**Kick-off: inspection ROV with removable manipulator**

Our offshore and dam-inspection customers need a tethered underwater vehicle that surveys structures by camera and sonar, and can do light work with an arm. Small support boats can't carry the larger work vehicles. We plan 30 sets a year.

**Targets**
- Sea water to 1000 m, continuously submerged (IP68).
- Goes through a hatch 700 mm wide and 900 mm high, and is at most 1250 mm long without the arm. Lifting tackle and umbilical are laid aside.
- At most 160 kg in air with the arm; can be trimmed to float level and nearly neutral.
- Static thrust: 350 N ahead, 250 N sideways, 100 N vertically.
- The camera looks at least 75° up and down, and the lights follow it.
- Five-function manipulator: holds 10 kg (weight in water) in its jaw, reaches 450 mm from its shoulder, and cuts 6 mm fibre rope. It comes off as a unit for plain inspection jobs.
- Lift point passes a 360 kg test, and withstands a level haul equal to the complete vehicle's weight.

**Given interfaces**
- Surface unit: 500 V DC, 2.8 kW.
- Umbilical: 14 mm, with power, earth and one optical fibre.
- Camera: 104 mm diameter, 280 mm long, 48 V, HD-SDI video.
- Scanning sonar: 69 mm diameter, 230 mm long, 48 V. It must see all round.

**Cost**
Build cost of 60,000 euros a set without the surface unit, and no more than 40,000 euros of tooling in total. Customers repair these vehicles on deck, so a thruster or a fuse must be changed without stripping the vehicle.

Processes and suppliers are open.

**Design reasoning**

**What 1000 m and 160 kg ask for**

At 1000 m the sea presses with 1025 × 9.81 × 1000 = 10 MPa. Everything dry needs a thick round wall or a solid block, and everything else is better flooded. The lift point sees 360 × 9.81 = 3530 N upward, and a level haul of 137 × 9.81 = 1344 N.

I expect about 137 kg in air, which must displace 134 litres. Without floats the set weighs 112 kg and displaces 69 litres, so 112 − 69 × 1.025 = 41 kg of lift is missing. Light closed-cell foam would crush. Epoxy syntactic foam of 0.385 g/cm³ lifts 0.64 kg a litre, so I need 65 litres. Most of it goes on top and the metal goes low, so the vehicle rights itself.

That also settles the frame. A welded stainless frame sinking with 10 kg would cost another 16 litres of foam. Polypropylene floats slightly. Two 20 mm side frames, a deck and three cross bars are cut from sheet or bar without tooling, and the side frames are alike at both ends, so one shape serves both sides. They stand 560 mm apart inside, 600 mm outside.

**Thrust from five equal units**

One sideways thruster of this size would give about 123 N, half of what is asked. Four thrusters set at an angle all work in both directions. At 45° they push 4 × 123 × 0.707 = 348 N ahead, just short. At 30° they give 246 N sideways, also short. At 35° they give 400 N ahead and 280 N sideways. A fifth stands upright near the middle. The length allowed puts two pairs 700 mm apart under the deck.

Each motor gives 1.7 N m at 1400 rpm, or 250 W at the shaft. A fast shaft seal at 100 bar is a wear part, and there would be five. I use a magnetic coupling through a closed titanium cup with a 1.5 mm wall. It slips at 2.4 N m, above the motor's 2 N m peak. An aluminium cup would carry larger eddy currents. The cup's hoop stress is 10 × 2 × 19² / (19² − 17.5²) = 132 MPa.

The ducts are injection-moulded, with 1° of draft in the bore: 150 a year of one shape can carry a tool. The propellers are sintered nylon and need none.

**Looking up, down and round**

The camera lies in a sintered cradle on a 10 mm cross shaft. Its 3 kg sit 68 mm from the pivot, so it asks for 3 × 9.81 × 0.068 = 2 N m in air. The gearmotor gives 6 N m through a 1:1 chain. The drive's own output shaft turns slowly, so lip seals will do. The sea pushes on its 12 mm with 1140 N, which a double-row angular contact bearing takes. Two more chains turn the lamps with the camera, which saves two motors and housings. The sonar stands in a guard that ends 11 mm above the cover, just below the sonar's head. That head sets the height.

**An arm that leaves with its own oil**

Building the arm into the vehicle would leave pump and valves aboard on inspection jobs. I put arm, pump, five valves and their foam on a skid, held by four links with eight M8 screws and fed by one connector.

Straight out, the load hangs 525 mm from the swing axis: 98 × 0.525 = 51 N m, before the arm's own weight. The tilt motor gives 6 N m in a 60 mm housing, so electric joints would be bulky and each would need its own seals. Cylinders at 80 bar are small. At the forward end of the swing, just past straight ahead, the load pushes its cylinder in. A 20 mm bore pushes back with 2500 N on a lever of 32 mm, which gives 79 N m. A 16 mm bore would give 51 N m, too little for the load and the arm's own weight. The elbow's cylinder, pulling with 2100 N on its 8 mm rod, still gives at least 88 N m for 28 N m of load. The first joint rolls the arm about a fore-and-aft axis. With the arm level it has about 110 N m; its lever shrinks to 19 mm only where the arm hangs down and hardly loads it.

The upper arm is two routed HDPE plates on stainless pins. A rack and pinion in the wrist turns the jaw, and a piston behind it closes both fingers. Just before they shut, each blade presses with about 620 N. Pilot checks hold the load, and a relief at 100 bar on each work line lets a pushed arm give way.

**Hanging it all from one post**

A 30 mm post of 316 stands on a steel beam under the deck. The level haul bends its foot with 1344 × 231 / 2651 = 117 MPa. Two 12 mm stays run from the beam to the lower corners, so that the plastic deck doesn't carry the vehicle alone. If they took the whole test load, each would pull 3530 / 2 / 0.716 = 2465 N, or 49 MPa in its 8 mm necks. That would bend the beam, which is 20 mm thick, with 3530 × 120 / 3433 = 123 MPa beside the post's hole. A 15 mm beam would bear 3530 × 120 / 1931 = 219 MPa there, and 316 yields at 205 MPa.

**Power, leads and hoses**

Two 1400 W converters in one tube make 48 V. The loads add up to 45 A, or 2155 W; with about 196 W lost in the converters that is 2350 W of the 2800. The 500 V lead from the starboard pod to the converters has plugs with a larger shell, which mate with no 48 V lead. A junction box fuses each lead. Video goes by coax to a multiplexer and up the fibre. Nine hoses pass through the arm's mount in a bundle and loop round the shoulder.

The housings are anodised aluminium, turned or milled. The two upright pods and the converter tube see about 69 MPa of hoop stress in their plain walls. The cover is vacuum-formed over one tool.

**Putting together and getting back in**

Thrusters, lamps and housings are built and pressure-tested on the bench. The skid is built round its floor. The keel takes bars, rails, junction box and converter; the deck takes thrusters, camera and lift gear. The side frames close the two, then floats, leads and cover go on, and the vehicle is set on the skid. Wells in the floats reach each angled thruster's screws and plug once the cover is off. The junction box hangs lid down, over a hatch in the skid, for its fuses.

**Check against the brief**

- Depth and IP68: walls sized for 10 MPa; to be tested in a pressure vessel. The tilt drive's lip seals, the lamps' windows and the depth sensor are rated 150 bar or more, because types rated 100 bar would have no margin in that test. The camera is rated for just 1000 m, so its maker must say what test pressure it bears. The sonar and the connectors have no depth rating in the model yet; the makers must give it.
- Size: met. 600 of 700 mm wide, 776 of 900 mm high over the sonar's head, 1087 of 1250 mm long with the lamps at their worst tilt.
- Mass: met, at 135 to 137 kg of the 160 allowed.
- Trim: to be tested in a tank. It relies on the foam's density and on 12 kg of lead, which payload can replace.
- Thrust: 400, 280 and 123 N expected; to be tested, because two of the four angled propellers always run in reverse.
- Camera and lights: angle met, both turn 90° up and down for the 75° asked. Lighting missed at 75° up, where the bow shades about half of the lamps' beams; straight down, the skid's floor fills part of the view. The lamps must move forward until the bow clears them; the length allowed leaves 163 mm. There they stand ahead of the bumper, so longer chains, and brackets that bear a knock, have to be worked out.
- Sonar all round: missed as drawn, by about 13°. The guard ends below the sonar's head, because a guard with three windows round it would leave only about 219° clear. The head stands bare, so a knock can reach it: a thin guard that barely shades it has to be worked out. The umbilical and its shackle look about 40 mm wide from there and are 175 mm away: they shade 40 / 175 = 0.23 rad, or 13°, and leave 347° clear. The tank must show how blind that strip is. The sonar or the umbilical's path must change, unless the buyer agrees to turn the vehicle to fill the strip: would that do?
- Supply: to be tested. 2350 W leaves 450 W for the umbilical's loss, which depends on its length. At 5.6 A that allows 450 / 5.6² = 14 Ω; the buyer must tell us length and cores.
- Reach: met, 543 mm to the fingertips for the 450 asked.
- 10 kg in the jaw: met at the arm's joints, where the swing keeps 79 − 51 = 28 N m for the arm's own weight, as much as 10 kg at half reach; missed for the free-swimming vehicle. At full forward reach the load tips it with 113 N m, and I estimate at most 99 N m of righting moment. Drawn in to the swing axis, the load still tips it with 113 − 51 = 62 N m, which noses it down about 32° (tangent 62 / 99). More righting moment costs lead and foam: may the vehicle rest on the structure while it holds 10 kg?
- Rope: to be tested.
- Lift point: to be proof-tested. The beam stays below yield even if the deck takes no share of the load. The level haul isn't shown yet: alone, the post's 20 mm stud would bear 1344 × 231 / 785 = 395 MPa. What the nut's preload and the plate round the post take off it has to be worked out, or the stud made thicker.
- Removable arm: met, with eight screws and one plug. Fuse changes: open, as the vehicle must be raised to reach the fuses from below. A steel stand, lashed to the boat's deck, must carry it along both sides, so that nobody reaches under a hanging vehicle. It isn't in the model yet.
- Thruster change: to be tried. Screws and plugs are within reach, but the port stern thruster has only 30 mm of room above the lead in the rail, which may have to come out first. The starboard stern thruster hangs only about 6 mm above the converter's end, and may have to be turned to pass it.
- Cost: not costed. The 60,000 euros a set and 40,000 of tooling have to be checked against quotes before release. Routed sheet, shared shapes, one tilt motor and few moulds serve it.

I accept some weak spots. The arm has no position sensors, so the pilot works by eye. The rack's teeth bear an estimated 960 MPa and depend on hardening. The fingers' slotted lobes reach an estimated 170 MPa when prying open.

To the buyer: the model that follows doesn't have the lamps moved forward or the stand yet. I can't release it before they are put right, and the post's stud, the sonar's view and how the vehicle holds 10 kg are settled.

design.py (build123d, millimetres) builds the pieces and their assembly, and ends with product, the parts list, where each made piece names the folder of its shop programs. Its other words: bodies: what moves as one, the first standing still; joins: how the copies of a body hold; joints: a tree, each at 0 in the pose drawn; loops: pins that close a linkage; couples: gears, screws, belts and cables; cables: drawn only; order: each copy with the way it comes from, and how far; show: about six seconds of the product at work; yearly: how many are made in a year; spec: the ratings, loads, sizes and flows of such a product; drives: what moves each axis; tools: tool points with their payload; balances: it walks, flies, swims or balances. Part 1 of 5:

FILE: design.py
"""Inspection ROV for 1000 m with five thrusters, a tilting camera and a five-function arm on a skid."""

from collections import defaultdict
from functools import cache
from math import acos, asin, atan2, copysign, cos, degrees, hypot, pi, radians, sin, sqrt, tan

from build123d import *


UP, DOWN, PORT, STARBOARD, AFT, FORE = (0, 0, 1), (0, 0, -1), (1, 0, 0), (-1, 0, 0), (0, 1, 0), (0, -1, 0)
SIDES = (-1, 1)
CUT = Mode.SUBTRACT

# Standard parts, by thread size
PITCH = {3: 0.5, 4: 0.7, 5: 0.8, 6: 1, 7: 0.75, 8: 1.25, 10: 1.5, 12: 1.75, 14: 1.5, 20: 2.5}
FINE_THREADS = (7, 14)
CLEAR = {3: 3.4, 4: 4.5, 5: 5.5, 6: 6.6, 8: 9, 10: 11}
CAP_HEAD = {3: 5.5, 4: 7, 5: 8.5, 6: 10, 8: 13}  # ISO 4762
BUTTON_HEAD = {3: 5.7, 4: 7.6, 5: 9.5, 6: 10.5, 8: 14}  # ISO 7380
KEY = {3: 2.5, 4: 3, 5: 4, 6: 5, 8: 6}
NUT = {4: (7, 3.2), 5: (8, 4.7), 6: (10, 5.2), 8: (13, 6.8), 10: (16, 8.4), 20: (30, 18)}  # ISO 4032: flats, height
LOCK_NUT = {4: 5, 5: 6.2, 6: 7, 8: 9.2, 10: 11.4}  # ISO 10511: overall height
WASHER = {6: (6.4, 12, 1.6), 8: (8.4, 16, 1.6), 20: (21, 37, 3)}  # ISO 7089
WIDE_WASHER = {6: (6.4, 18, 1.6), 8: (8.4, 24, 2), 10: (10.5, 50, 3)}
WASHER_T = WASHER[6][2]
SEAT = {4: (8, 4.5), 5: (9.5, 6), 6: (13, 8.6), 8: (17, 10.6)}  # counterbores: diameter, depth; M6 and M8 take a washer
ANODE, LARGE_ANODE, ANODE_SEAT = (16, 12, 5), (44, 22, 8), 17  # diameter, height, stud; each housing has its own, and its threads and seats are left bare
ANODE_STUD, ANODE_THREAD, SPOT_DEPTH, CONNECTOR_HOLE = 6, 6.5, 1.4, 22

# Vehicle frame
INSIDE, PLATE, HALF_LENGTH, EDGE_R = 280, 20, 500, 6
FOOT, TOP, KEEL_R = 152, 707, 140
FRAME_OUTLINE = [(-HALF_LENGTH, FOOT, KEEL_R), (HALF_LENGTH, FOOT, KEEL_R), (HALF_LENGTH, 652, 90), (0, 677, 2500), (-HALF_LENGTH, 652, 90)]
LOWER_WINDOW = [(458, 225, 55), (70, 225, 40), (70, 450, 40), (458, 450, 40)]
UPPER_WINDOW = [(250, 590, 22), (70, 590, 22), (70, 638, 22), (250, 638, 22)]  # hand holds
DECK_Z = 467
DECK_TOP = DECK_Z + PLATE
DECK_SCREWS_Y = (-350, -210, -70, 70, 210, 350)
NOSE_Y, TAIL_Y, LAMP_BAY_Y, LAMP_BAY_X, SLOT_Y, SLOT_X = -535, 490, -400, 173, -214, 58
DECK_HALF = [(SLOT_X, SLOT_Y, 40), (SLOT_X, NOSE_Y - 2, 80), (LAMP_BAY_X + 2, NOSE_Y - 2, 8), (LAMP_BAY_X + 2, LAMP_BAY_Y, 12), (INSIDE, LAMP_BAY_Y), (INSIDE, 440), (230, TAIL_Y, 30)]
BAR_Y, BAR_W, BAR_H, BAR_END_PITCH = (-252, 0, 252), 45, 30, 24
BAR_TOP, BAR_MID = FOOT + BAR_H, FOOT + BAR_H / 2
BAR_BACK = BAR_Y[0] + BAR_W / 2
BAR_ROW_PITCH, BAR_FACE_X = 30, (85, 250)
BAR_SPARES = [(s * x, y) for s in SIDES for x, y in ((238, -12), (238, 12), (262, 0))]
RIB_T, RIB_HALF = 8, [(168, 4), (168, 51), (100, 51), (100, 42, 4)]
RAIL_X, RAIL_W, RAIL_H, RAIL_T, RAIL_L = 196, 50, 25, 3, 760
BALLAST, BALLAST_Y, BALLAST_PITCH = (42, 110, 50), (-75, 68, 184, 320), 70  # four places on each rail
TRIM, LOW_BALLAST_H = [(-RAIL_X, BALLAST_Y[3]), (RAIL_X, BALLAST_Y[2]), (RAIL_X, BALLAST_Y[3])], 29  # those that are taken; the first by a lighter weight
LINK_Y, LINK_Z, LINK_W, LINK_T, LINK_RECESS, BUSH_D = 330, (122, 190), 30, 3, 8, 11
CLIP_X, CLIP_Y, CLIP_REACH, CAMERA_CLIP = 76, -330, 11, (-64, -250)  # hold the leads of lamps and camera
CLIPS = [(-CLIP_X, CLIP_Y), (CLIP_X, CLIP_Y), CAMERA_CLIP]
CLIP_SCREWS = [(x + copysign(CLIP_REACH, x), y) for x, y in CLIPS]
TONGUE_SCREWS = [(s * 96, -508) for s in SIDES]  # they keep two threads for accessories clean

# Stays and lift point
STAY_Y, STAY_TOP, STAY_FOOT, STAY_D, LUG_T = -185, (24, 440), (258, 200), 12, 8
STAY_L = hypot(STAY_FOOT[0] - STAY_TOP[0], STAY_TOP[1] - STAY_FOOT[1])
# Each foot is bolted through the side frame to a backing plate, where the stay's line meets the frame. A stay that takes half the test load pulls 2465 N:
# its screws bear on the polypropylene with 6 MPa and the plate with 1.7 MPa
FOOT_SCREWS, FOOT_SCREW_Z, FOOT_HOLE, BACKING_W = (-18, 0, 18), 170, 8.2, 22
FORK_W, FORK_T, FORK_L, FORK_THROAT, FORK_THREAD, STAY_NECK, STAY_END = 20, 18, 46, 20, 16, 13, 27
STAY_BODY = round(STAY_L - 2 * (FORK_L + STAY_NECK), 1)
STAY_ROD = [(0, -STAY_END), (4, -STAY_END), (5, 1 - STAY_END), (5, -3), (4, -3), (4, 0), (STAY_D / 2, 0)]
STAY_ROD += [(r, STAY_BODY - z) for r, z in STAY_ROD[::-1]]
BEAM_T, BEAM_HALF_W, BEAM_END_Y, BEAM_SCREWS = 20, 36, -35, [(s * 26, y) for s in SIDES for y in (-105, -50)]
LIFT_Y, LIFT_PIN_Z, LIFT_D, LIFT_STUD, LIFT_EYE = -65, 698, 30, 20, 9
# The post stands on the beam, steel on steel. A level pull of the vehicle's weight, 1324 N, bends its foot with 115 MPa.
LIFT_POST = [(0, -46), (8.3, -46), (LIFT_STUD / 2, -44.3), (LIFT_STUD / 2, 0), (LIFT_D / 2, 0), (LIFT_D / 2, 150), (10, 190), (10, 242), (9, 243), (0, 243)]
LIFT_PLATE, LIFT_PLATE_T, LIFT_ANODE = (-BEAM_HALF_W, 82, -116, BEAM_END_Y), 6, (58, -76)  # with the beam it sandwiches the deck
SHACKLE_HALF, SHACKLE_WIRE, SHACKLE_L, SHACKLE_BAR, SHACKLE_PIN = 13.5, 6, 58, 38, 8
LONG_EYES, SMALL_EYES = (10.2, 17.2), (5, 12)  # from the middle to each shackle eye's two faces
TERMINATION_AT, TERMINATION_D, TERMINATION_PITCH = (-10, -140), 32, 44
TUBE_Y, TUBE_Z, TUBE_D, TUBE_CLAMP_X = -158, 230, 14, 64
SHELF_Z, SHELF_T, SHELF_HALF_W, SHELF_FRONT, SHELF_BACK, SHELF_PEAK = 240, 3, 80, -170, -55, 36
TIE_PIN_Z, TIE_D = 262, 6
TIE_Y = SHELF_FRONT + SHELF_T / 2

# Floats and cover
FLOAT_T, FLOAT_X, FLOAT_SLOT_X, NOSE_R, LAMP_BAY_H = 96, 276, 66, 75, 39
FLOAT_TOP = DECK_TOP + FLOAT_T
FLOAT_HALF = [(FLOAT_SLOT_X, SLOT_Y + 2, 50), (FLOAT_SLOT_X, NOSE_Y, NOSE_R), (FLOAT_X, NOSE_Y, 16), (FLOAT_X, 500, 90)]
FLOAT_FOOT = [*FLOAT_HALF[:2], (LAMP_BAY_X, NOSE_Y, 8), (LAMP_BAY_X, LAMP_BAY_Y, 12), (FLOAT_X, LAMP_BAY_Y, 8), FLOAT_HALF[3]]  # beside the lamps
FLOAT_EDGE_R, FLOAT_FOOT_R, BROW_RUN_OUT = 8, 5, 12
CROWN_TOP, CROWN_INSET, CROWN_BACK, CROWN_DRAFT = 678, 8, -372, 3  # the floats in the cover's two noses
BAY, STERN_FLOAT = (-125, 125, -170, 440), (-225, 225, 375, 465)  # the bay takes the heave thruster, the lift post and the cables
CROWN_FLOAT, CROWN_FLOAT_T = [(125, -235, 20), (145, -280, 20), (252, -280, 20), (252, 330, 30), (145, 330, 20), (125, 305, 20)], 85  # under the cover, beside the bay
STUD_PAIRS = {end: [(s * 167, end * 405) for s in SIDES] for end in SIDES}
STUDS = STUD_PAIRS[-1] + STUD_PAIRS[1]
DISH_Z, DISH_FLOOR_D, DISH_SLOPE = {-1: 686, 1: 666}, 44, 20  # at the bow and at the stern
COVER_T, RIM_Z, SKIRT = 3, 588, 8
# The cover's port half, ring by ring from the rim to the flat top: from the camera's notch round the lobe to the stern
COVER_NET = [
    [(x, y, RIM_Z - SKIRT) for x, y in ((25, -208), (60, -236), (60, -330), (58, -450), (105, -517), (222, -517), (268, -455), (269, -400), (277, -350), (277, -100), (277, 200), (277, 420), (215, 497), (70, 500))],
    [(x, y, 635) for x, y in ((25, -196), (62, -228), (63, -330), (62, -448), (107, -513), (220, -513), (264, -452), (266, -400), (274, -350), (274, -100), (274, 200), (274, 418), (213, 493), (70, 496))],
    [(x, y, 672) for x, y in ((28, -172), (70, -212), (76, -325), (78, -435), (116, -484), (211, -484), (245, -440), (250, -395), (256, -345), (258, -100))] + [(258, 200, 668), (256, 405, 662), (202, 472, 662), (66, 476, 662)],
    [(30, -150, 705), (85, -192, 704), (96, -310, 698), (102, -405, 692), (132, -436, 691), (196, -436, 691), (222, -408, 692), (228, -375, 695), (234, -325, 700), (240, -100, 706), (240, 200, 692), (234, 385, 682), (190, 436, 681), (60, 440, 681)],
    [(x, y, TOP) for x, y in ((35, -128), (115, -160), (138, -245), (146, -285), (156, -300), (174, -300), (184, -288), (190, -265), (194, -230), (198, -175), (198, -125), (186, -90), (150, -78), (50, -76))],
]
VENT_D = 25
VENTS = [((103, -452, 667), (-0.6, -0.45, 0.66)), ((165, -477, 669), (0, -0.66, 0.75)), ((226, -451, 669), (0.55, -0.45, 0.7))]  # place, way out
LIFT_HOLE = (-6, LIFT_Y, 84, 44)  # x, y, length, width
SHACKLE_SLOT = (-21, 21, -142, 0)  # the shackle lies down level in it, fore or aft; it runs out into the heave thruster's opening
POST_H = 35
POST_Z = {end: z - COVER_T - POST_H for end, z in DISH_Z.items()}
COVER_POST = [(0, 0), (20, 0), (20, 4), (8, 4), (8, POST_H - 3), (8, POST_H), (0, POST_H)]
BUMPER_Z, BUMPER_H, BUMPER_T, BUMPER_END_X, BUMPER_WRAP, INSERT_H, INSERT_T = 554, 38, 12, 250, 55, 24, 8
SIDE_FLOAT, SIDE_FLOAT_T, SIDE_STUDS = [(115, -100, 12), (276, -25, 12), (276, 25, 12), (115, 100, 12)], 112, [(165, -40), (165, 40)]
LANE_X, LANE_Y, LANE_W = 97, (-140, -34), 22  # cable shafts

# Thrusters: z runs from the duct's inlet toward the propeller, y toward the mounting face
TOE, THRUSTER_X, THRUSTER_Y, HEAD_Y = 35, 160, 350, 104
THRUSTER_Z = DECK_Z - HEAD_Y
HEAVE_Y, HEAVE_Z, WELL_D = 85, 526, 190
STRUT_L, STRUT_W, FOOT_T, FOOT_R, HEAD_W, HEAD_PITCH = 26, 14, 8, 90, 72, 56
DUCT_SCREWS = [(s * 17, t * 98) for s in SIDES for t in SIDES]
DUCT_BORE = [(85.7, 105), (87.2, 22, 40), (94, 0)]  # 1 degree of draft
DUCT = [(98, 0), (98, 2.8, 2), (91.3, 23, 36), (89.8, 105, 1), *DUCT_BORE]
NOSE_SPIGOT = [(26.4, -42), (27, -41.4), (27, -35), (26.2, -35), (26.2, -33), (27, -33), (27.48, -32.2), (27.48, -31), (26.35, -31), (26.35, -29), (27.48, -29)]  # M54 x 1 and O-ring groove
# The strut's ring seals on the pod at each side of the leads' hole. Its bore is stepped, so that no O-ring rubs over that hole
POD_SEALS = [(27.48, -23), (26.35, -23), (26.35, -21), (27.48, -21), (27.48, -18.5), (27.98, -18), (27.98, -5.5), (26.85, -5.5), (26.85, -3.5), (27.98, -3.5), (27.98, 0)]
STRUT_BORE = [(28.5, 0), (28, 0.87), (28, 18.8), (27.5, 19.67), (27.5, STRUT_L), (0, STRUT_L)]
LEAD_TUBE, STRUT_ANODE = (6, 8, 25.5, 95.5), (28.5, 95.5, -STRUT_L)  # the tube lines the strut and keys the pod to it
POD = [(25, -42), *NOSE_SPIGOT, *POD_SEALS, (30, 0), (30, 64), (17.48, 64), (17.48, 66.5), (17, 67), (9, 67), (9, 63), (10.875, 63), (10.875, 62.5), (11.015, 62.5), (11.015, 55.3), (11.5, 55), (24, 55), (24, 0), (24.5, 0), (24.5, -41.5)]
NOSE = [(6, -70), (14, -70, 3), (30, -52, 14), (30, -26), (27.9, -26), (27.52, -26.7), (27.52, -34), (27, -34), (27, -43), (27.2, -43), (27.2, -45), (23, -45), (23, -50), (13, -61), (6, -61)]
SHIELD = [(9, -8), (24.48, -8), (24.48, -0.6), (24, 0), (11.4, 0), (10.995, -0.4), (10.995, -6.5), (9, -6.5)]
BEARING_Z, STATOR, ROTOR = (-6.5, 55), (27, 47.95, 3, 53), (12.04, 26, 6, 50)  # bore, outside, from, to
MOTOR_SHAFT = [(0, -6), (3.6, -6), (4.003, -5.6), (4.003, 0.5), (6, 0.5), (6, 55), (4.003, 55), (4.003, 62.5), (3.98, 63), (3.98, 91.5), (3.5, 92), (0, 92)]
CARRIER = [(4.4, 68), (17, 68), (17, 73), (11.98, 73), (11.98, 93.5), (11.5, 94), (4, 94), (4, 68.4)]
CARRIER_PIN_Z = 70.5
INNER_MAGNETS, OUTER_MAGNETS = (24, 34, 73, 94), (39.5, 52, 74, 97)
CUP = [(20.3, 64), (30, 64), (30, 68), (19, 68), (19, 98), (18, 99), (4.98, 99), (4.98, 115), (3.2, 115), (3.2, 117), (4, 117), (4, 126.2), (3.2, 127), (0, 127), (0, 95), (17.5, 95), (17.5, 65.5), (20.3, 65.5)]
CUP_SCREWS = [(25 * cos(radians(a)), 25 * sin(radians(a))) for a in range(45, 360, 90)]
HUB = [(26.1, 74), (30, 74), (30, 100, 20), (16, 114), (8, 114), (8, 101), (20, 101), (20, 97), (26.1, 97)]
PROP_BUSH = [(5.05, 99.2), (11, 99.2), (11, 101), (7.95, 101), (7.95, 114.2), (7.5, 114.8), (5.05, 114.8)]
BLADES, BLADE_Z, PROP_R, PROP_PITCH = 3, 87, 84.5, 120
BLADE_ROWS = [(22, 30, 5), (46, 52, 4.4), (66, 72, 3.6), (86, 88, 3)]  # radius, chord, thickness
BOARD_D, BOARD_T, BOARD_PITCH, STANDOFF_L = 44, 1.6, 34, 14
BOARD_HOLES = [(s * BOARD_PITCH / 2, 0) for s in SIDES]
DRIVE_BOARD_D, DRIVE_NOTCH, NODE_NOTCH, GROMMET_Y = 47, (7, 21.5, (90, 270)), (5, 21, (66, 300)), -17.4  # notches for the leads: width, radius, angles
DRIVE_SOCKETS = {"supply": (0, -13), "motor": (0, 13), "Hall": (12.8, 10.5)}  # on the boards, each keyed and on the open side
NODE_SOCKETS, VH_PITCH = {"supply": (0, -16.5), "motor": (0, 17.5), "sensors": (10.4, 12.8)}, 3.96

# Camera and lamps: y aft and z up about each pivot
TILT, TILT_Y, TILT_Z, SHAFT_D, TILT_SHAFT_HALF, CRADLE_PIN_X = 20, -415, 527, 10, 124, 34
CAMERA_D, CAMERA_Z, CAMERA_FRONT, CAMERA_L, BAND_Y, BAND_W = 104, 66, -125, 280, (-33, 143), 12
CRADLE_RAIL, CRADLE_HUB = (44, -45, 152, 2), (92, 22, -36, 30)  # width, from, to, underside; width, half length, underside, top
CRADLE_SCREWS = [(s * 32, -11, CRADLE_HUB[2]) for s in SIDES]  # for accessories that tilt with the camera
TILT_BLOCK_X, TILT_BLOCK_T, TILT_BLOCK_PITCH = 58, 16, 36
CHAIN_PITCH, TEETH, CENTRES = 6, 15, 111  # ISO 04 chain of 52 links
PITCH_R = CHAIN_PITCH / 2 / sin(pi / TEETH)
LAMP_CHAIN_X, DRIVE_CHAIN_X, LAMP_DROP, DRIVE_DROP = 120, -92, 83, 6
LAMP_Y, LAMP_Z = TILT_Y - sqrt(CENTRES**2 - LAMP_DROP**2), TILT_Z - LAMP_DROP
DRIVE_Y, DRIVE_Z, DRIVE_FACE_X, DRIVE_SADDLE_X = TILT_Y + sqrt(CENTRES**2 - DRIVE_DROP**2), TILT_Z - DRIVE_DROP, -98, -112
# Both sprockets of the drive chain are cross-pinned: at the peak of 9 N m the pin presses on its hole with 135 MPa, and the drilled shaft twists with 71.
SPROCKET_PIN, SPROCKET_PIN_Z, SPROCKET_HUB = 4, 8, 20
TILT_PIN_X, TILT_PIN_ANGLE = DRIVE_CHAIN_X + SPROCKET_PIN_Z, 270 - 4 * 360 / TEETH - degrees(asin(DRIVE_DROP / CENTRES)) - TILT
# The sea presses on the 12 mm shaft with 1140 N. Its collar passes that to a 3202 bearing, which also takes the chain's pull
DRIVE_L, DRIVE_PORT_Z, DRIVE_ANODE_Z, GEARMOTOR_L, DRIVE_WALL_Z, DRIVE_BEARING_Z, DRIVE_BEARING_W, SEAL_CAP_Z, DRIVE_SEAL_Z = 108, -14.5, 8, 72, 75, 77, 15.9, 96, 97
GEARMOTOR_SCREWS = [(13 * cos(radians(a)), 13 * sin(radians(a))) for a in range(0, 360, 90)]
SEAL_CAP_SCREWS, SEAL_CAP_T = [(23.5 * cos(radians(a)), 23.5 * sin(radians(a))) for a in range(45, 360, 90)], 4
TANG_W, TANG_Z, DRIVE_PIN_Z = 7, (76, 87), TILT_PIN_X - DRIVE_FACE_X + DRIVE_L
DRIVE_SHAFT = [(0, 77.5), (7, 77.5), (7.506, 78), (7.506, 92.9), (9.5, 92.9), (9.5, 94.4), (6, 94.4), (6, 109.5), (5, 112.2), (5, 127.5), (4.5, 128), (0, 128)]
SEAL_CAP = [(10, 93.4), (15, 93.4), (15, 92.9), (17, 92.9), (17.48, 93.4), (17.48, SEAL_CAP_Z), (26.8, SEAL_CAP_Z), (26.8, SEAL_CAP_Z + SEAL_CAP_T), (16, SEAL_CAP_Z + SEAL_CAP_T), (16, DRIVE_L), (11.5, DRIVE_L), (11, 107), (11, DRIVE_SEAL_Z), (6.1, DRIVE_SEAL_Z), (6.1, 95), (10, 95)]
DRIVE_CAN = [(25, -42), *NOSE_SPIGOT, (27.48, -26), (30, -26), (30, DRIVE_L - 1), (29, DRIVE_L), (27, DRIVE_L), (27, SEAL_CAP_Z), (20.3, SEAL_CAP_Z), (20.3, SEAL_CAP_Z - 1.5), (17.5, SEAL_CAP_Z - 1.5), (17.5, DRIVE_BEARING_Z),
             (16, DRIVE_BEARING_Z), (16, DRIVE_WALL_Z), (6, DRIVE_WALL_Z), (6, GEARMOTOR_L), (18, GEARMOTOR_L), (18, 0), (24.5, 0), (24.5, -41.5)]
LAMP_X, LAMP_AXIS_Z, LAMP_BRACKET_W, LAMP_BRACKET_R, LAMP_CLAMP, LAMP_CLAMP_SEAT, LAMP_PLUG_Y = 226, -28, 94, 36, (31, -20), 29, -20
LAMP_BLOCK_X, LAMP_BLOCK_W, LAMP_BLOCK_L, LAMP_BLOCK_UNDER = 152, 38, 34, 11
LAMP_BLOCK_SCREWS = [(s * 12, t * 11) for s in SIDES for t in SIDES]
LAMP_SHAFT = [(0, 117), (4.5, 117), (4.98, 117.5), (4.98, 171.2), (8, 171.2), (8, 179), (4.98, 179), (4.98, 192.5), (4.5, 193), (0, 193)]
LAMP_CAP = [(0, -10), (4.5, -10), (5, -9.5), (5, 0), (17, 0), (17, 1.5), (16, 2.5), (0, 2.5)]  # closes the bracket's outer bore
LAMP_BODY = [(0, -26), (23, -26), (25, -24), (25, 38), (40, 44), (40.4, 44), (41, 44.6), (41, 52.5), (37, 52.5), (37, 54), (31, 54), (31, 48), (15, 48), (15, -14), (0, -14)]
BEZEL = [(41, 47), (43.5, 47), (44, 47.5), *((r, z + dz) for z in (57.5, 62) for r, dz in ((44, 0), (43.4, 0), (43.4, 1.5), (44, 1.5))), (44, 67), (42.5, 69), (38.6, 69), (38, 66.8), (40.1, 66.8), (40.1, 56), (41.2, 56), (41.2, 54), (41, 54)]
LAMP_BOARD_D, LAMP_BOARD_PITCH, LAMP_SEAT_Z, HEAT_PAD_T, LAMP_GLASS = 60, 50, 48, 0.5, (0, 79.6, 54, 66)
LAMP_BOARD_Z, LAMP_BOARD_HOLES = LAMP_SEAT_Z + HEAT_PAD_T, [(s * LAMP_BOARD_PITCH / 2, 0) for s in SIDES]

# Sonar
SONAR_AT, SONAR_TOP, GUARD_H, GUARD_BORE, GUARD_PCD = (162, -130), 289, 231, 70, 80  # the guard ends below the sonar's head
GUARD = [(35, 0), (46, 0), (46, GUARD_H - 2), (44, GUARD_H), (35, GUARD_H)]
GUARD_SCREWS = [(GUARD_PCD / 2 * cos(radians(a)), GUARD_PCD / 2 * sin(radians(a))) for a in (30, 150, 270)]

# Pressure housings
CAN_X, CAN_Y, CAN_D, CAN_BORE, CAN_H, CAN_PITCH, LID_T = 41, -95, 76, 64, 108, 40, 8
CAN_FOOT = (79, 40)  # the band round each pod's foot: diameter, height
POD_PORTS, CONNECTOR_L = [(0, -19), (-13, 16), (13, 16)], 52
HIGH_VOLTAGE_SHELL = 24  # the 48 V leads' shells are 20 and 22
POD_EARTH, CONVERTER_EARTH, CONVERTER_PORT, EARTH_LUG_T, EARTH_LUG_REACH = (-16, -16), (-15, 30), 26, 0.8, 7
CONVERTER_D, CONVERTER_BORE, CONVERTER_L, CONVERTER_X, CONVERTER_SADDLES, CONVERTER_UNDER = 100, 84, 200, -30, (-120, 60), 14  # across the stern bar, out of the heave thruster's jet
BOX_H, BOX_HALF_W, BOX_WALL, BOX_FLOOR, BOX_LID_T, BOX_EAR = 50, 75, 16, 16, 16, 95
BOX_Z, BOX_EAR_Z = FOOT + BOX_LID_T + BOX_H, (43, 61)  # it hangs lid down, and is opened through the skid's hatch
BOX_L = -BAR_W / 2 - BAR_BACK - RIB_T
BOX_Y = -BAR_W / 2 - BOX_L / 2
BOX_PORTS, BOX_PORT_Z = [24 * k for k in range(-3, 4)], 31
PILLAR_D, BOX_PILLARS, BOX_STANDOFFS = 22, [(0, -32), (0, 32)], [(s * 20, t * 66) for s in SIDES for t in SIDES]
BOX_SCREWS = [(s * 70, y) for s in SIDES for y in (-94, -36, 36, 94)]
BOX_SEAL, BOX_BOARD = (126, 175.5, 14), (96, 156)
BOX_SOCKET_X, BOX_SOCKET_PITCH, FEED_STUDS = 41, 22, [(-40, 71), (-40, 59.5)]
BOX_LOADS = {-1: (0.7, 0.2, 0.1, 6.5, 0.5, 6.5, 10), 1: (0.7, 0.1, 0.1, 6.5, 6.5, 6.5)}  # amperes on each side, from bow to stern: lamp, camera or sonar, pod, thruster, tilt or heave, thruster, skid
SADDLE_T, SADDLE_UNDER, STRAP_T = 20, 4, 1.5

# Skid
SKID_R, HORN_Z, FLOOR_Z, FLOOR_T = 40, 220, 24, 15
FLOOR_TOP = FLOOR_Z + FLOOR_T
FLOOR_SCREWS_Y, FLOOR_HALF_L, DRAIN = (-440, -300, -100, 100, 300, 440), 495, (256, -462, 19)
SKID_FLOAT, SKID_FLOAT_T, SKID_STUDS = (-195, 277, -380, -205), 100, [(x, -240) for x in (-120, 200)]
HATCH = (BOX_HALF_W + 7, BOX_Y - BOX_L / 2 - 7)  # half its width, its front
SKID_TRIM = [(x, -122) for x in (177, 225)]  # lead to port against the arm to starboard
PUMP_AT, PUMP_SADDLES, BLADDER_AT, BLADDER_SADDLES = (0, 350), (-70, 70), (195, 125), (-55, 55)
VALVES_AT, MANIFOLD, VALVE_PITCH, HOOD_H, HOOD_WALL = (-185, 110), (96, 230, 28), 30, 70, 12
VALVE_Y = [VALVE_PITCH * k - 24 for k in range(-2, 3)]
GALLERY_X, WORK_X, PORT_Z, VALVE_SCREW_X, VALVE_BOARD_Y = 9, 22, 14, 29, 78
HOOD_SCREWS, HOOD_SEAL = [(s * 43, y) for s in SIDES for y in (-108, -39, 51, 108)], (76.5, 212, 10)
VALVE_BOARD = (64, 46)
VALVE_BASE, VALVE_H, PORT_RELIEF_T = (66, 26), 16, 14  # under each valve and its pilot checks, a plate relieves both work lines to the return at 100 bar
# The hood stands apart from the galleries: its own hose keeps it 0.5 bar over the sea (0.8 kN on its screws), and a screw in its roof lets the air out.
HOOD_ROOF, HOOD_BLEED, HOOD_LINE, HOOD_DRAIN, BLADDER_PORT = 10, (0, 0), (18, 40), (-18, -70), (-24, 16)
# The relief cartridge's cavity: thread M14 x 1.5, the ring that opens to the return, a lead-in of 30 degrees, and a seat reamed 11 H7 for the nose's O-ring.
RELIEF_Y, RELIEF_THREAD, RELIEF_SEAT, RELIEF_SEAL_Z = -99, 14, 11, -25
RELIEF_CAVITY = [(RELIEF_THREAD / 2, 0), (RELIEF_THREAD / 2, 12), (6.25, 12), (6.25, 20), (RELIEF_SEAT / 2, 21.3), (RELIEF_SEAT / 2, 29), (0, 29)]
MANIFOLD_FEET = [(s * 30, t * 69) for s in SIDES for t in SIDES]
MANIFOLD_ANODE = (-32, -MANIFOLD[1] / 2, PORT_Z)
RELIEF_MOUTH = (-GALLERY_X, -MANIFOLD[1] / 2, PORT_Z)

# Arm
MOUNT_X, MOUNT_Y, MOUNT_T, MOUNT_TOP, TIE_BOLTS_X = (-279, -11), -495, 25, 154, (-268, -198, -32)
ROLL_X, ROLL_Z, JOURNAL_D, RAM_PIN, HOSE_HOLE = -236, 99, 30, (-44, 124), (-244, 55, 26)
GAP, ARM_T, PIN_D = 50, 20, 14
SHOULDER_L, UPPER_L = 137, 242
ROLL, SWING, ELBOW = 6.3, -49, 31
CRANK_R, CRANK_ANGLE, SWING_LUG, ELBOW_LUG = 55, -30, (50, 35), (58, 50)  # radius, angle
SWING_BASE, ELBOW_BASE = (185, 0), (49, 99)
ARM_PINS = [(0, 0), ELBOW_BASE, SWING_BASE, (UPPER_L, 0)]
ARM_PLATE = [(-27, -24, 26), (200, -46, 90), (UPPER_L + 25, -26, 26), (UPPER_L + 22, 18, 24), (36, 130, 20), (-24, 22, 40)]
STRAPS, STRAP_W = [(0, 1), (0, 3), (1, 3)], 5
SHOULDER_SHAFT = [(0, -101), (14, -101), (14.97, -100), (14.97, 0.3), (30, 0.3), (30, 7), (29, 8), (22, 8), (22, 70), (14.98, 70), (14.98, 107), (14, 108), (0, 108)]
YOKE_BACK, YOKE_BOLT_Y, EYE_T = 67, 55, 12
ARM_PIN = [(0, -45), (6.5, -45), (6.97, -44.5), (6.97, 44.5), (6.5, 45), (0, 45)]
MOUNT_PIN = [(0, -62), (3.2, -62), (4, -61.2), (4, -52), (3.2, -52), (3.2, -50), (6.5, -50), (6.97, -49.5), (6.97, 49.5), (6.5, 50), (3.2, 50), (3.2, 52), (4, 52), (4, 61.2), (3.2, 62), (0, 62)]
RAM_SPACER = [(7.125, 0), (10, 0), (10, 14.8), (7.125, 14.8)]
STOP_SLEEVE = [(4.1, 0), (6, 0), (6, 17.5), (4.1, 17.5)]  # shortens the swing's stroke, so that the jaw stays off the skid
BARREL = [(0, -11), (13, -11), (14, -10), (14, 90), (15.5, 93), (15.5, 118), (11, 118), (11, 111), (11.2, 111), (11.2, 109), (10.5, 109), (10, 108),
          (10, 103.7), (10.4, 103), (10.4, 98), (10, 97.3), (10, 13), (9.875, 13), (9.875, 12), (0, 12)]  # bore 20, stroke 80; the front port opens in a groove, so that no seal touches its edge
GLAND = [(4.015, 102), (9.5, 102), (9.97, 102.6), (9.97, 104), (8.85, 104), (8.85, 106), (9.97, 106), (9.97, 111.4), (10.4, 111.4), (11, 112), (11, 116), (10.2, 116), (10.2, 118), (14, 118), (14, 121), (13, 122), (4.015, 122), (4.015, 119), (5.15, 119), (5.15, 117), (4.015, 117)]
# The gland's O-ring, 7.3 inside as fitted, passes over the rod's M7 x 0.75 untouched and rides up a cone of 20 degrees, on which the eye then seats.
ROD_THREAD, ROD_THREAD_Z = 7, (-7.5, -15.1)
PISTON_ROD = [(0, -129), (9, -129), (9.96, -127.8), (9.96, -126), (8.85, -126), (8.85, -124), (9.96, -124), (9.96, -120), (9, -119), (3.99, -119), (3.99, -19.35), (3, -16.6),
              (3, ROD_THREAD_Z[1]), (ROD_THREAD / 2, ROD_THREAD_Z[1]), (ROD_THREAD / 2, ROD_THREAD_Z[0] - 0.5), (3, ROD_THREAD_Z[0]), (0, ROD_THREAD_Z[0])]  # from the eye's pin
RAM_PORTS = [(13.1, 0, 11.5), (14.6, 0, 100.5)]  # clear of the piston's seal at each end of its stroke
EYE_L, LONG_EYE, EYE_THREAD, EYE_BORE = 18, 32, 12, 9.98
# Each rod eye turns on the ground shank of a shoulder screw, which seats in the fork's far cheek: shank, length, thread, its length
EYE_PIN, EYE_PIN_SEAT, EYE_PIN_Z = (8, 30, 6, 11), (13.5, 6.2), 18.7
WRIST_X, WRIST_Y, WRIST_Z, AXIS_Y, END_T = (72, 128), (-9, 89), (-27, 45), 40, 6
FOREARM = [(-12, -12, 6), (WRIST_X[0], -12), (WRIST_X[0], 80), (42, 80, 8), (20, 52, 12), (-12, 10, 10)]
ELBOW_SLOT = (10, 66, 100)  # centre and diameter of the disc that cuts it
FOREARM_STEP = 20  # over this length its underside comes down to the wrist block's
FOREARM_SCREWS = [(AXIS_Y + s * 26, t * 14) for s in SIDES for t in SIDES]
GRIP_BORE, GRIP_BORE_END, PINION_BORE_X, RACK_X, RACK_Z, RACK_D, RACK_HALF = 20, 96, 100, 107, 15, 12, 31
MODULE, PINION_TEETH, PINION_X = 1.25, 18, (101, 113)
GRIP_FEED = (85.5, 21)  # where the opening side's slanted oil way starts, and its slant
PILOT_D, PILOT_L = 40, 5  # locates the block in the forearm, and lengthens the grip's bore: shut, the whole piston is still in it
GRIP_MOUTH_X = WRIST_X[0] - PILOT_L
PILOT_SEAT = [(PILOT_D / 2 + 0.5, 0), (PILOT_D / 2, 0.87), (PILOT_D / 2, PILOT_L), (0, PILOT_L)]
# Each bore's mouth: O-ring seat, then a lead-in of 30 degrees. The grip's slanted oil way opens in a relief ahead of it.
GRIP_MOUTH = [(12.1, 0), (12.1, 1.15), (10.7, 1.15), (10.7, 7.5), (GRIP_BORE / 2, 8.71)]
RACK_MOUTH = [(11, 0), (11, 1.15), (6.7, 1.15), (RACK_D / 2, 2.36)]
PINION_BORE, CONE_SEAL_SEAT, CONE_SPIGOT_X = 25.5, 29.3, 123
# The gear chamber is full of oil at sea pressure: a drain hose ties its lowest point to the valve hood, and a screw bleeds its highest.
WRIST_VENT, BLEED_HEAD, BLEED_SEAT = (116.5, AXIS_Y), (8, 1.5), (8.5, 1.5)
WRIST_ANODE, WRIST_SCREWS = (112, 74, WRIST_Z[0]), [(x, y) for x in (78, 122) for y in (-3, 83)]
WRIST_PORTS, WRIST_PORT_Z, END_SCREWS = (10, 33, 47, 70), 35, [(86, 18), (122, 18)]
FLANGE, FLANGE_T, FLANGE_PITCH = 54, 12, 43
CONE = [(10.03, CONE_SPIGOT_X), (12.3, CONE_SPIGOT_X), (12.73, CONE_SPIGOT_X + 0.75), (12.73, 128), (38.5, 128), (38.5, 140), (25, 140), (18.5, 172), (18.5, 180), (18, 180.5), (10.03, 180.5), (10.03, 176), (11.15, 176), (11.15, 174), (10.03, 174)]
SPINDLE = [(4.05, 101), (12.5, 101), (12.5, 113), (9, 113), (9, 119), (12.5, 119), (12.5, CONE_SPIGOT_X - 0.1), (9.99, CONE_SPIGOT_X - 0.1), (9.99, 179.5), (9.3, 181), (8, 181), (8, 198.8), (5.3, 198.8), (5.3, 200.8), (6, 200.8), (6, 204.9), (5.4, 205.5),
           (4.05, 205.5), (4.05, 197), (5.15, 197), (5.15, 195), (4.05, 195)]
JAW_X, JAW_GAP, CHEEK_T, JAW_BOLT, PIVOT, GRIP_PIN_X, GRIP_STROKE, SPINDLE_FLATS = (181, 199), 20.1, 4, (191, 19), (214, 26), 232, 14, 13
GRIP_NOSE_X = GRIP_MOUTH_X + GRIP_STROKE + 0.3  # it stops on the forearm just after the tips meet
GRIP_ROD = [(0, GRIP_NOSE_X), (6, GRIP_NOSE_X), (6, 90), (9.5, 90), (9.96, 90.5), (9.96, 92), (8.85, 92), (8.85, 94), (9.96, 94), (9.96, 94.6), (9.5, 95), (8, 95), (8, 96), (3.99, 96),
            (3.99, 221.5), (3, 223.2), (2.4, 223.2), (2.4, 225.2), (3, 225.2), (3, 237.9), (2.4, 238.5), (0, 238.5)]
# At full pressure each trunnion bends with 140 MPa, and its block presses on the finger's slot with 27 MPa.
CROSS_HEAD = [(0, -9.9), (3.1, -9.9), (3.49, -9.5), (3.49, -4), (6.5, -4)]
CROSS_HEAD += [(r, -z) for r, z in CROSS_HEAD[::-1]]
BLOCK_W, BLOCK_Z, SLOT_REACH, SLOT_R = 10, (4.1, 9.9), (20.2, 37.7), 2.6  # the slot's ends from the pivot, and its corners
SLOT_ARM = [(208, 22), (214.5, 7.5, 20), (226.5, -15, 6), (241, -6.5, 7), (246.5, 5, 7), (237, 20, 3), (245.4, 17.2), (240, 28)]  # a lobe round the slot, webbed to the finger's throat
STOP_BOLTS = [(217, -47), (230, -50)]
CHEEK = [(184, 31, 3), (223, 36, 5), (240, 6, 8), (240, -12, 6), (234, -30, 6), (238, -56, 6), (214, -54, 8), (184, -27, 3)]
CHEEK_WINDOW = [(202, 14, 3), (220, 19, 3), (220, -12, 3), (202, -14, 3)]
FINGER = [(206, 34, 7), (228, 33, 20), (286, 44, 16), (298, 38, 0.5), (289, 34, 0.5), (280, 36, 4), (246, 17, 1), (240, 19, 3), (226, 22, 6), (218, 17, 6), (206, 18, 7)]
FINGER_W, FINGER_HOLE, BLADE_PINS, BLADE_SLOT = 20, (277, 38.5), [(253, 29), (264, 32)], (258.5, 17, 40)  # the slot: centre and diameter of the disc that cuts it
BLADE = [(246, 39), (251.2, 13.5), (265.6, 20.5), (271, 38.5)]  # shut, the flat faces lie together and the edges pass each other by 3
BUNDLE_R, HOSE_LOOP = 12, [(-68, 11, -31), (-24, -28, -14), (14, -55, -12), (80, -80, -12), (156, -80, -12), (204, -48, -8), (211, -4, 0)]  # the hoses round the upper arm


# ---------------------------------------------------------------- sketches and features
def outline(points):
    """A face inside the points (x, y); a third number rounds that corner."""
    corners = [Vector(*p[:2]) for p in points]
    bends = []
    for k, point in enumerate(points):
        here, radius = corners[k], point[2] if len(point) > 2 else 0
        back, on = (corners[k - 1] - here).normalized(), (corners[(k + 1) % len(points)] - here).normalized()
        half = acos(max(-1, min(1, back.dot(on)))) / 2
        leg = radius / tan(half)
        bends.append([here + back * leg, here + (back + on).normalized() * (radius / sin(half) - radius), here + on * leg] if radius else [here])
    edges = []
    for bend, following in zip(bends, bends[1:] + bends[:1]):
        if len(bend) == 3:
            edges.append(Edge.make_three_point_arc(*bend))
        if (following[0] - bend[-1]).length > 1e-6:
            edges.append(Edge.make_line(bend[-1], following[0]))
    return Face(Wire(edges))


def rectangle(x0, x1, y0, y1, radius=0):
    return [(x0, y0, radius), (x1, y0, radius), (x1, y1, radius), (x0, y1, radius)]


def centred(width, length, radius=0):
    return rectangle(-width / 2, width / 2, -length / 2, length / 2, radius)


def flipped(points, side=-1):
    return [(side * p[0], *p[1:]) for p in points]


def both_sides(half):
    return half + flipped(half)[::-1]


def polar(radius, angle):
    return radius * cos(radians(angle)), radius * sin(radians(angle))


def hexagon(flats):
    return [polar(flats / sqrt(3), a) for a in range(0, 360, 60)]


def slot(a, b, width):
    """A round-ended strip from centre a to centre b."""
    (ax, ay), (bx, by), r = a, b, width / 2
    u, v = polar(r, degrees(atan2(by - ay, bx - ax)))
    return [(ax - u + v, ay - v - u, r), (bx + u + v, by + v - u, r), (bx + u - v, by + v + u, r), (ax - u - v, ay - v + u, r)]


def ring(bore, outside, z0, z1):
    return rectangle(bore / 2, outside / 2, z0, z1)


def at(origin, z=UP, x=None):
    return Location(Plane(origin=origin, z_dir=z, x_dir=x))


def level(points, z):
    return [(x, y, z) for x, y in points]


ACROSS_X = Plane.YZ  # sketch (y, z), depth x
ACROSS_Y = Plane.XZ  # sketch (x, z), depth -y


def pad(points, start, end, plane=Plane.XY, mode=Mode.ADD):
    extrude(plane.offset(start) * outline(points), end - start, dir=plane.z_dir, mode=mode)


def turned(profile, place=Location(), mode=Mode.ADD):
    """Revolves the points (r, z)."""
    add(Solid.revolve(Plane.XZ * outline(profile), 360, Axis.Z).moved(place), mode=mode)


def boss(origin, way, diameter, length, mode=Mode.ADD):
    add(Solid.make_cylinder(diameter / 2, length, Plane(origin=origin, z_dir=way)), mode=mode)


def sink(mouths, way, profile):
    tool = Solid.revolve(Plane.XZ * outline([(0, 0), *profile]), 360, Axis.Z)
    add([tool.moved(at(mouth, way)) for mouth in mouths], mode=CUT)


def drill(mouths, way, diameter, depth, seat=None, point=False):
    """Plain holes; seat: a counterbore's diameter and depth; point: blind, ending in the drill's cone."""
    r = diameter / 2
    mouth = [(seat[0] / 2, 0), (seat[0] / 2, seat[1]), (r, seat[1])] if seat else [(r, 0)]
    sink(mouths, way, [*mouth, (r, depth), (0, depth + point * r * tan(radians(31)))])


def tap(mouths, way, size, depth):
    """Blind threads, drilled two pitches deeper."""
    core, floor = (size - PITCH[size]) / 2, depth + 2 * PITCH[size]
    sink(mouths, way, [(size / 2, 0), (size / 2, depth), (core, depth), (core, floor), (0, floor + core * tan(radians(31)))])


def anode_seats(mouths, way):
    tap(mouths, way, ANODE[2], ANODE_THREAD)


def round_faces(part, radius, *heights):
    fillet([e for z in heights for e in part.edges().filter_by_position(Axis.Z, z - 0.01, z + 0.01) if e.bounding_box().size.Z < 0.01], radius)


def wire_form(points, diameter, closed=False):
    """Round stock along a smooth line through the points."""
    path = Edge.make_spline([Vector(p) for p in points], periodic=closed)
    return Solid.sweep(Face(Wire.make_circle(diameter / 2, Plane(origin=path @ 0, z_dir=path % 0))), Wire([path]))


def lathe_piece(profile):
    with BuildPart() as p:
        turned(profile)
    return p.part


def thruster_frame(side, end):
    """side: -1 starboard, 1 port; end: -1 bow, 1 stern."""
    axis = Vector(side * sin(radians(TOE)), -end * cos(radians(TOE)), 0)
    return at((side * THRUSTER_X, end * THRUSTER_Y, THRUSTER_Z), axis, Vector(UP).cross(axis))


def spot(frame, *point):
    return tuple((frame * Pos(*point)).position)


VECTORED = [thruster_frame(side, end) for end in SIDES for side in SIDES]
HEAVE = Pos(0, HEAVE_Y, HEAVE_Z)
THRUSTER_SCREWS = [spot(frame, s * HEAD_PITCH / 2, HEAD_Y, -STRUT_L / 2)[:2] for frame in VECTORED for s in SIDES]
THRUSTER_LEADS = [spot(frame, 0, HEAD_Y, -STRUT_L / 2)[:2] for frame in VECTORED]
HEAVE_BRACKET_Y = HEAVE_Y + HEAD_Y + PLATE / 2
HEAVE_FEET = [(s * 44, HEAVE_BRACKET_Y) for s in SIDES]
TILT_BLOCK_SCREWS = [(s * (TILT_BLOCK_X + TILT_BLOCK_T / 2), TILT_Y + t * TILT_BLOCK_PITCH / 2) for s in SIDES for t in SIDES]
DRIVE_PORT_X = DRIVE_FACE_X - DRIVE_L + DRIVE_PORT_Z
HEAVE_RISER = (0, HEAVE_Y + 185)
TERMINATION_SCREWS = [(TERMINATION_AT[0] + s * TERMINATION_PITCH / 2, TERMINATION_AT[1]) for s in SIDES]


def strap_pitch(diameter):
    return diameter / 2 + 10


# ---------------------------------------------------------------- vehicle frame
def link_recess(side):
    return slot((side * LINK_Y, LINK_Z[0]), (side * LINK_Y, LINK_Z[1]), LINK_W + 1)


def backing_outline(x, y, width):
    return slot((x + FOOT_SCREWS[0], y), (x + FOOT_SCREWS[-1], y), width)


@cache
def make_side_frame():
    """Alike at both ends, so that one frame serves both sides."""
    with BuildPart() as p:
        pad(FRAME_OUTLINE, 0, PLATE)
        for side in SIDES:
            pad(flipped(LOWER_WINDOW, side), 0, PLATE, mode=CUT)
            pad(flipped(UPPER_WINDOW, side), 0, PLATE, mode=CUT)
        round_faces(p, EDGE_R, 0, PLATE)
        drill([(y, DECK_Z + PLATE / 2, PLATE) for y in DECK_SCREWS_Y], DOWN, CLEAR[8], PLATE, SEAT[8])
        drill([(y + s * BAR_END_PITCH / 2, BAR_MID, PLATE) for y in BAR_Y for s in SIDES], DOWN, CLEAR[6], PLATE, SEAT[6])
        for side in SIDES:
            pad(link_recess(side), PLATE - LINK_RECESS, PLATE, mode=CUT)
            pad(backing_outline(side * STAY_Y, FOOT_SCREW_Z, BACKING_W + 1), PLATE - LINK_RECESS, PLATE, mode=CUT)
        drill([(side * STAY_Y + y, FOOT_SCREW_Z, PLATE) for side in SIDES for y in FOOT_SCREWS], DOWN, FOOT_HOLE, PLATE)
        drill([(side * LINK_Y, LINK_Z[1], PLATE) for side in SIDES], DOWN, BUSH_D, PLATE)
    return p.part

@cache
def make_deck():
    with BuildPart() as p:
        pad(both_sides(DECK_HALF), 0, PLATE)
        boss((0, HEAVE_Y, 0), UP, WELL_D, PLATE, CUT)
        for s in SIDES:
            pad(slot((s * LANE_X, LANE_Y[0]), (s * LANE_X, LANE_Y[1]), LANE_W), 0, PLATE, mode=CUT)
            pad(slot((s * LAMP_CHAIN_X, LAMP_Y + 2), (s * LAMP_CHAIN_X, LAMP_Y + 58), 14), 0, PLATE, mode=CUT)
        drill(level(THRUSTER_SCREWS, PLATE), DOWN, CLEAR[6], PLATE, SEAT[6])
        drill(level(THRUSTER_LEADS + [SONAR_AT], PLATE), DOWN, CONNECTOR_HOLE, PLATE)
        drill([(*TERMINATION_AT, PLATE)], DOWN, TERMINATION_D + 1, PLATE)
        drill([(0, LIFT_Y, PLATE)], DOWN, LIFT_D + 0.5, PLATE)
        drill(level(BEAM_SCREWS, PLATE), DOWN, CLEAR[6], PLATE)
        drill(level(STUDS + [(s * x, y) for s in SIDES for x, y in SIDE_STUDS], PLATE), DOWN, 10, PLATE)
        drill(level(HEAVE_FEET + TONGUE_SCREWS, PLATE), DOWN, 6, PLATE)
        lamp_blocks = [(s * LAMP_BLOCK_X + x, LAMP_Y + y) for s in SIDES for x, y in LAMP_BLOCK_SCREWS]
        saddle = [(DRIVE_SADDLE_X, DRIVE_Y + s * strap_pitch(60)) for s in SIDES]
        drill(level(CLIP_SCREWS + lamp_blocks + saddle + TILT_BLOCK_SCREWS + TERMINATION_SCREWS, PLATE), DOWN, 5, PLATE)
        drill([(SONAR_AT[0] + x, SONAR_AT[1] + y, 0) for x, y in GUARD_SCREWS], UP, CLEAR[5], PLATE, SEAT[5])
        for s in SIDES:
            tap([(s * INSIDE, y, PLATE / 2) for y in DECK_SCREWS_Y], (-s, 0, 0), 8, 28)
    return p.part


@cache
def make_cross_bar():
    with BuildPart() as p:
        pad(centred(2 * INSIDE, BAR_W), 0, BAR_H)
        row = [k * BAR_ROW_PITCH for k in range(-5, 6)]
        tap([(x, 0, BAR_H) for x in row if abs(x) != 90], DOWN, 5, 18)
        tap([(x, 0, BAR_H) for x in row if abs(x) == 90], DOWN, 5, 6)
        tap(level(BAR_SPARES, BAR_H), DOWN, 5, 7)
        tap([(s * RAIL_X, 0, BAR_H) for s in SIDES], DOWN, 6, 20)
        drill([(s * x, -BAR_W / 2, BAR_H / 2) for s in SIDES for x in BAR_FACE_X], AFT, CLEAR[6], BAR_W)
        for s in SIDES:
            tap([(s * INSIDE, t * BAR_END_PITCH / 2, BAR_H / 2) for t in SIDES], (-s, 0, 0), 6, 20)
    return p.part


@cache
def make_cable_rib():
    with BuildPart() as p:
        pad(both_sides(RIB_HALF), 0, RIB_T)
        drill([(s * BAR_FACE_X[0], BAR_H / 2, RIB_T) for s in SIDES], DOWN, CLEAR[6], RIB_T)
    return p.part


def ballast_screws(places):
    return [(x, y + s * BALLAST_PITCH / 2) for x, y in places for s in SIDES]


@cache
def make_rail():
    with BuildPart() as p:
        pad(both_sides([(RAIL_W / 2, 0), (RAIL_W / 2, RAIL_H), (RAIL_W / 2 - RAIL_T, RAIL_H), (RAIL_W / 2 - RAIL_T, RAIL_T)]), -RAIL_L / 2, RAIL_L / 2, ACROSS_X)
        drill([(y, 0, RAIL_T) for y in BAR_Y], DOWN, CLEAR[6], RAIL_T)
        drill([(y + s * BALLAST_PITCH / 2, 0, RAIL_T) for y in BALLAST_Y for s in SIDES], DOWN, CLEAR[6], RAIL_T)
        drill([(TUBE_Y, 0, RAIL_T)], DOWN, CLEAR[6], RAIL_T)
    return p.part


@cache
def make_stay_rod():
    return lathe_piece(STAY_ROD)


def fork(gap, thread):
    with BuildPart() as p:
        pad(rectangle(-FORK_W / 2, FORK_W / 2, -FORK_W / 2, FORK_L, 6)[:2] + [(FORK_W / 2, FORK_L), (-FORK_W / 2, FORK_L)], -FORK_T / 2, FORK_T / 2)
        pad(rectangle(-FORK_W, FORK_W, -FORK_W, FORK_THROAT), -gap / 2, gap / 2, mode=CUT)
        drill([(0, 0, FORK_T / 2)], DOWN, 6.1, FORK_T)
        tap([(0, FORK_L, 0)], FORE, thread, FORK_THREAD)
    return p.part


@cache
def make_stay_fork():
    return fork(LUG_T + 0.3, 10)


@cache
def make_tie_fork():
    return fork(SHELF_T + 1.2, TIE_D)


@cache
def make_stay_foot():
    """A corner block between side frame and cross bar. Its lug lies in the middle and it is tapped from both sides, so that one foot serves either."""
    reach, rise, half = STAY_Y - BAR_BACK, STAY_FOOT[1] - BAR_MID, INSIDE - STAY_FOOT[0]
    with BuildPart() as p:
        pad(rectangle(-half, half, 0, reach + FOOT_SCREWS[-1] + 10), -9, 15)
        pad([(-11, 15), (11, 15), (11, rise + 10, 10), (-11, rise + 10, 10)], -reach - LUG_T / 2, -reach + LUG_T / 2, ACROSS_Y)
        drill([(0, reach - LUG_T / 2, rise)], AFT, 6.1, LUG_T)
        tap([(s * (STAY_FOOT[0] - BAR_FACE_X[1]), 0, 0) for s in SIDES], AFT, 6, 15)
        for s in SIDES:
            drill([(s * half, reach + y, FOOT_SCREW_Z - BAR_MID) for y in FOOT_SCREWS], (-s, 0, 0), 8 - PITCH[8], half, (8, 18))
    return p.part


@cache
def make_backing_plate():
    with BuildPart() as p:
        pad(backing_outline(0, 0, BACKING_W), 0, LINK_T)
        drill([(x, 0, 0) for x in FOOT_SCREWS], UP, 8.5, LINK_T)
    return p.part


@cache
def make_lift_beam():
    front, back = STAY_Y - LUG_T / 2, STAY_Y + LUG_T / 2
    with BuildPart() as p:
        pad(both_sides([(BEAM_HALF_W, front), (BEAM_HALF_W, back), (9, back, 6.2), (9, back + 14, 6.2), (BEAM_HALF_W, back + 22, 4), (BEAM_HALF_W, BEAM_END_Y, 8)]), -BEAM_T, 0)
        pad(rectangle(-BEAM_HALF_W, BEAM_HALF_W, front, back), STAY_TOP[1] - DECK_Z - 12, 0)
        drill([(s * STAY_TOP[0], front, STAY_TOP[1] - DECK_Z) for s in SIDES], AFT, 6.1, LUG_T)
        tap([(0, front, STAY_TOP[1] - DECK_Z + 3)], AFT, 5, 5)
        drill([(*TERMINATION_AT, 0)], DOWN, TERMINATION_D + 1, BEAM_T)
        drill([(0, LIFT_Y, 0)], DOWN, LIFT_STUD + 0.5, BEAM_T)
        drill(level(BEAM_SCREWS + [(0, TIE_Y)], 0), DOWN, 6, BEAM_T)
    return p.part


@cache
def make_lift_post():
    with BuildPart() as p:
        turned(LIFT_POST)
        drill([(10, 0, LIFT_PIN_Z - DECK_Z - (LIFT_EYE - SHACKLE_PIN) / 2)], STARBOARD, LIFT_EYE, 20)  # the shackle's pin is loose in it, and bears on its crown
    return p.part


@cache
def make_lift_plate():
    with BuildPart() as p:
        pad(rectangle(*LIFT_PLATE, 8), 0, LIFT_PLATE_T)
        drill([(0, LIFT_Y, 0)], UP, LIFT_D + 0.3, LIFT_PLATE_T)
        drill(level(BEAM_SCREWS, 0), UP, CLEAR[6], LIFT_PLATE_T)
        drill([(*LIFT_ANODE, 0)], UP, LARGE_ANODE[2], LIFT_PLATE_T)
    return p.part


@cache
def make_cross_tube():
    return lathe_piece(ring(TUBE_D - 4, TUBE_D, -RAIL_X - 18, RAIL_X + 18))


@cache
def make_tube_post():
    height = TUBE_Z - BAR_TOP - RAIL_T
    with BuildPart() as p:
        pad([(-12, 0), (12, 0), (12, height + 17, 6), (-12, height + 17, 6)], -15, 15, ACROSS_X)
        drill([(15, 0, height)], STARBOARD, TUBE_D + 0.1, 30)
        tap([(0, 0, 0)], UP, 6, 16)
        drill([(0, 0, height + 17)], DOWN, 5, 17)
    return p.part


@cache
def make_tube_clamp():
    top = SHELF_Z - TUBE_Z
    with BuildPart() as p:
        pad([(-10, -10, 6), (26, -10, 6), (26, top), (-10, top)], -17, 17, ACROSS_X)
        drill([(17, 0, 0)], STARBOARD, TUBE_D + 0.1, 34)
        drill([(0, 17, top)], DOWN, 5, top + 10)
    return p.part


@cache
def make_shelf():
    bend, depth = SHELF_T, SHELF_BACK - SHELF_FRONT
    with BuildPart() as p:
        pad([(0, SHELF_PEAK), (0, 0, bend + SHELF_T), (depth, 0), (depth, SHELF_T), (SHELF_T, SHELF_T, bend), (SHELF_T, SHELF_PEAK)], -SHELF_HALF_W, SHELF_HALF_W, ACROSS_X)
        for s in SIDES:
            pad(flipped([(18, SHELF_PEAK), (SHELF_HALF_W, 14), (SHELF_HALF_W, SHELF_PEAK)], s), -SHELF_T, 0, ACROSS_Y, CUT)
        drill([(0, 0, TIE_PIN_Z - SHELF_Z)], AFT, CLEAR[6], SHELF_T)
        drill([(s * 26, 0, 20) for s in SIDES], AFT, 8, SHELF_T)
        drill([(s * TUBE_CLAMP_X, TUBE_Y + 17 - SHELF_FRONT, SHELF_T) for s in SIDES], DOWN, CLEAR[5], SHELF_T)
        drill([(s * CAN_X, CAN_Y + t * CAN_PITCH / 2 - SHELF_FRONT, SHELF_T) for s in SIDES for t in SIDES], DOWN, CLEAR[5], SHELF_T)
    return p.part


def saddle_body(diameter, under):
    """The housing's axis is z; the base is at -y. Its top stays short of the clip, which squeezes."""
    r, wide = diameter / 2, strap_pitch(diameter) + 9
    pad(rectangle(-wide, wide, -r - under, -r / 2 - 0.5), -SADDLE_T / 2, SADDLE_T / 2)
    boss((0, 0, -SADDLE_T), UP, diameter, 2 * SADDLE_T, CUT)


def saddle(diameter):
    with BuildPart() as p:
        saddle_body(diameter, SADDLE_UNDER)
        drill([(s * strap_pitch(diameter), -diameter / 4, 0) for s in SIDES], FORE, CLEAR[5], diameter / 2)
    return p.part


@cache
def make_converter_saddle():
    """Sits astride the stern bar, on one screw."""
    r, seat = CONVERTER_D / 2, -CONVERTER_D / 2 - CONVERTER_UNDER
    with BuildPart() as p:
        saddle_body(CONVERTER_D, CONVERTER_UNDER + BAR_H / 2)
        pad(centred(BAR_W + 0.2, BAR_H), -SADDLE_T / 2, SADDLE_T / 2, Plane((0, seat - BAR_H / 2, 0)), CUT)
        drill([(s * (BAR_W / 2 - 2), seat - 2, SADDLE_T / 2) for s in SIDES], DOWN, 6.4, SADDLE_T)  # corner reliefs
        drill([(0, 1 - r, 0)], FORE, CLEAR[5], CONVERTER_UNDER + 1, (SEAT[5][0], SEAT[5][1] + 1))
        tap([(s * strap_pitch(CONVERTER_D), -r / 2 - 0.5, 0) for s in SIDES], FORE, 5, 20)
    return p.part


@cache
def make_saddle():
    return saddle(CONVERTER_D)


@cache
def make_small_saddle():
    return saddle(60)


# ---------------------------------------------------------------- floats and cover
def between(a, b, share):
    return a + (b - a) * share
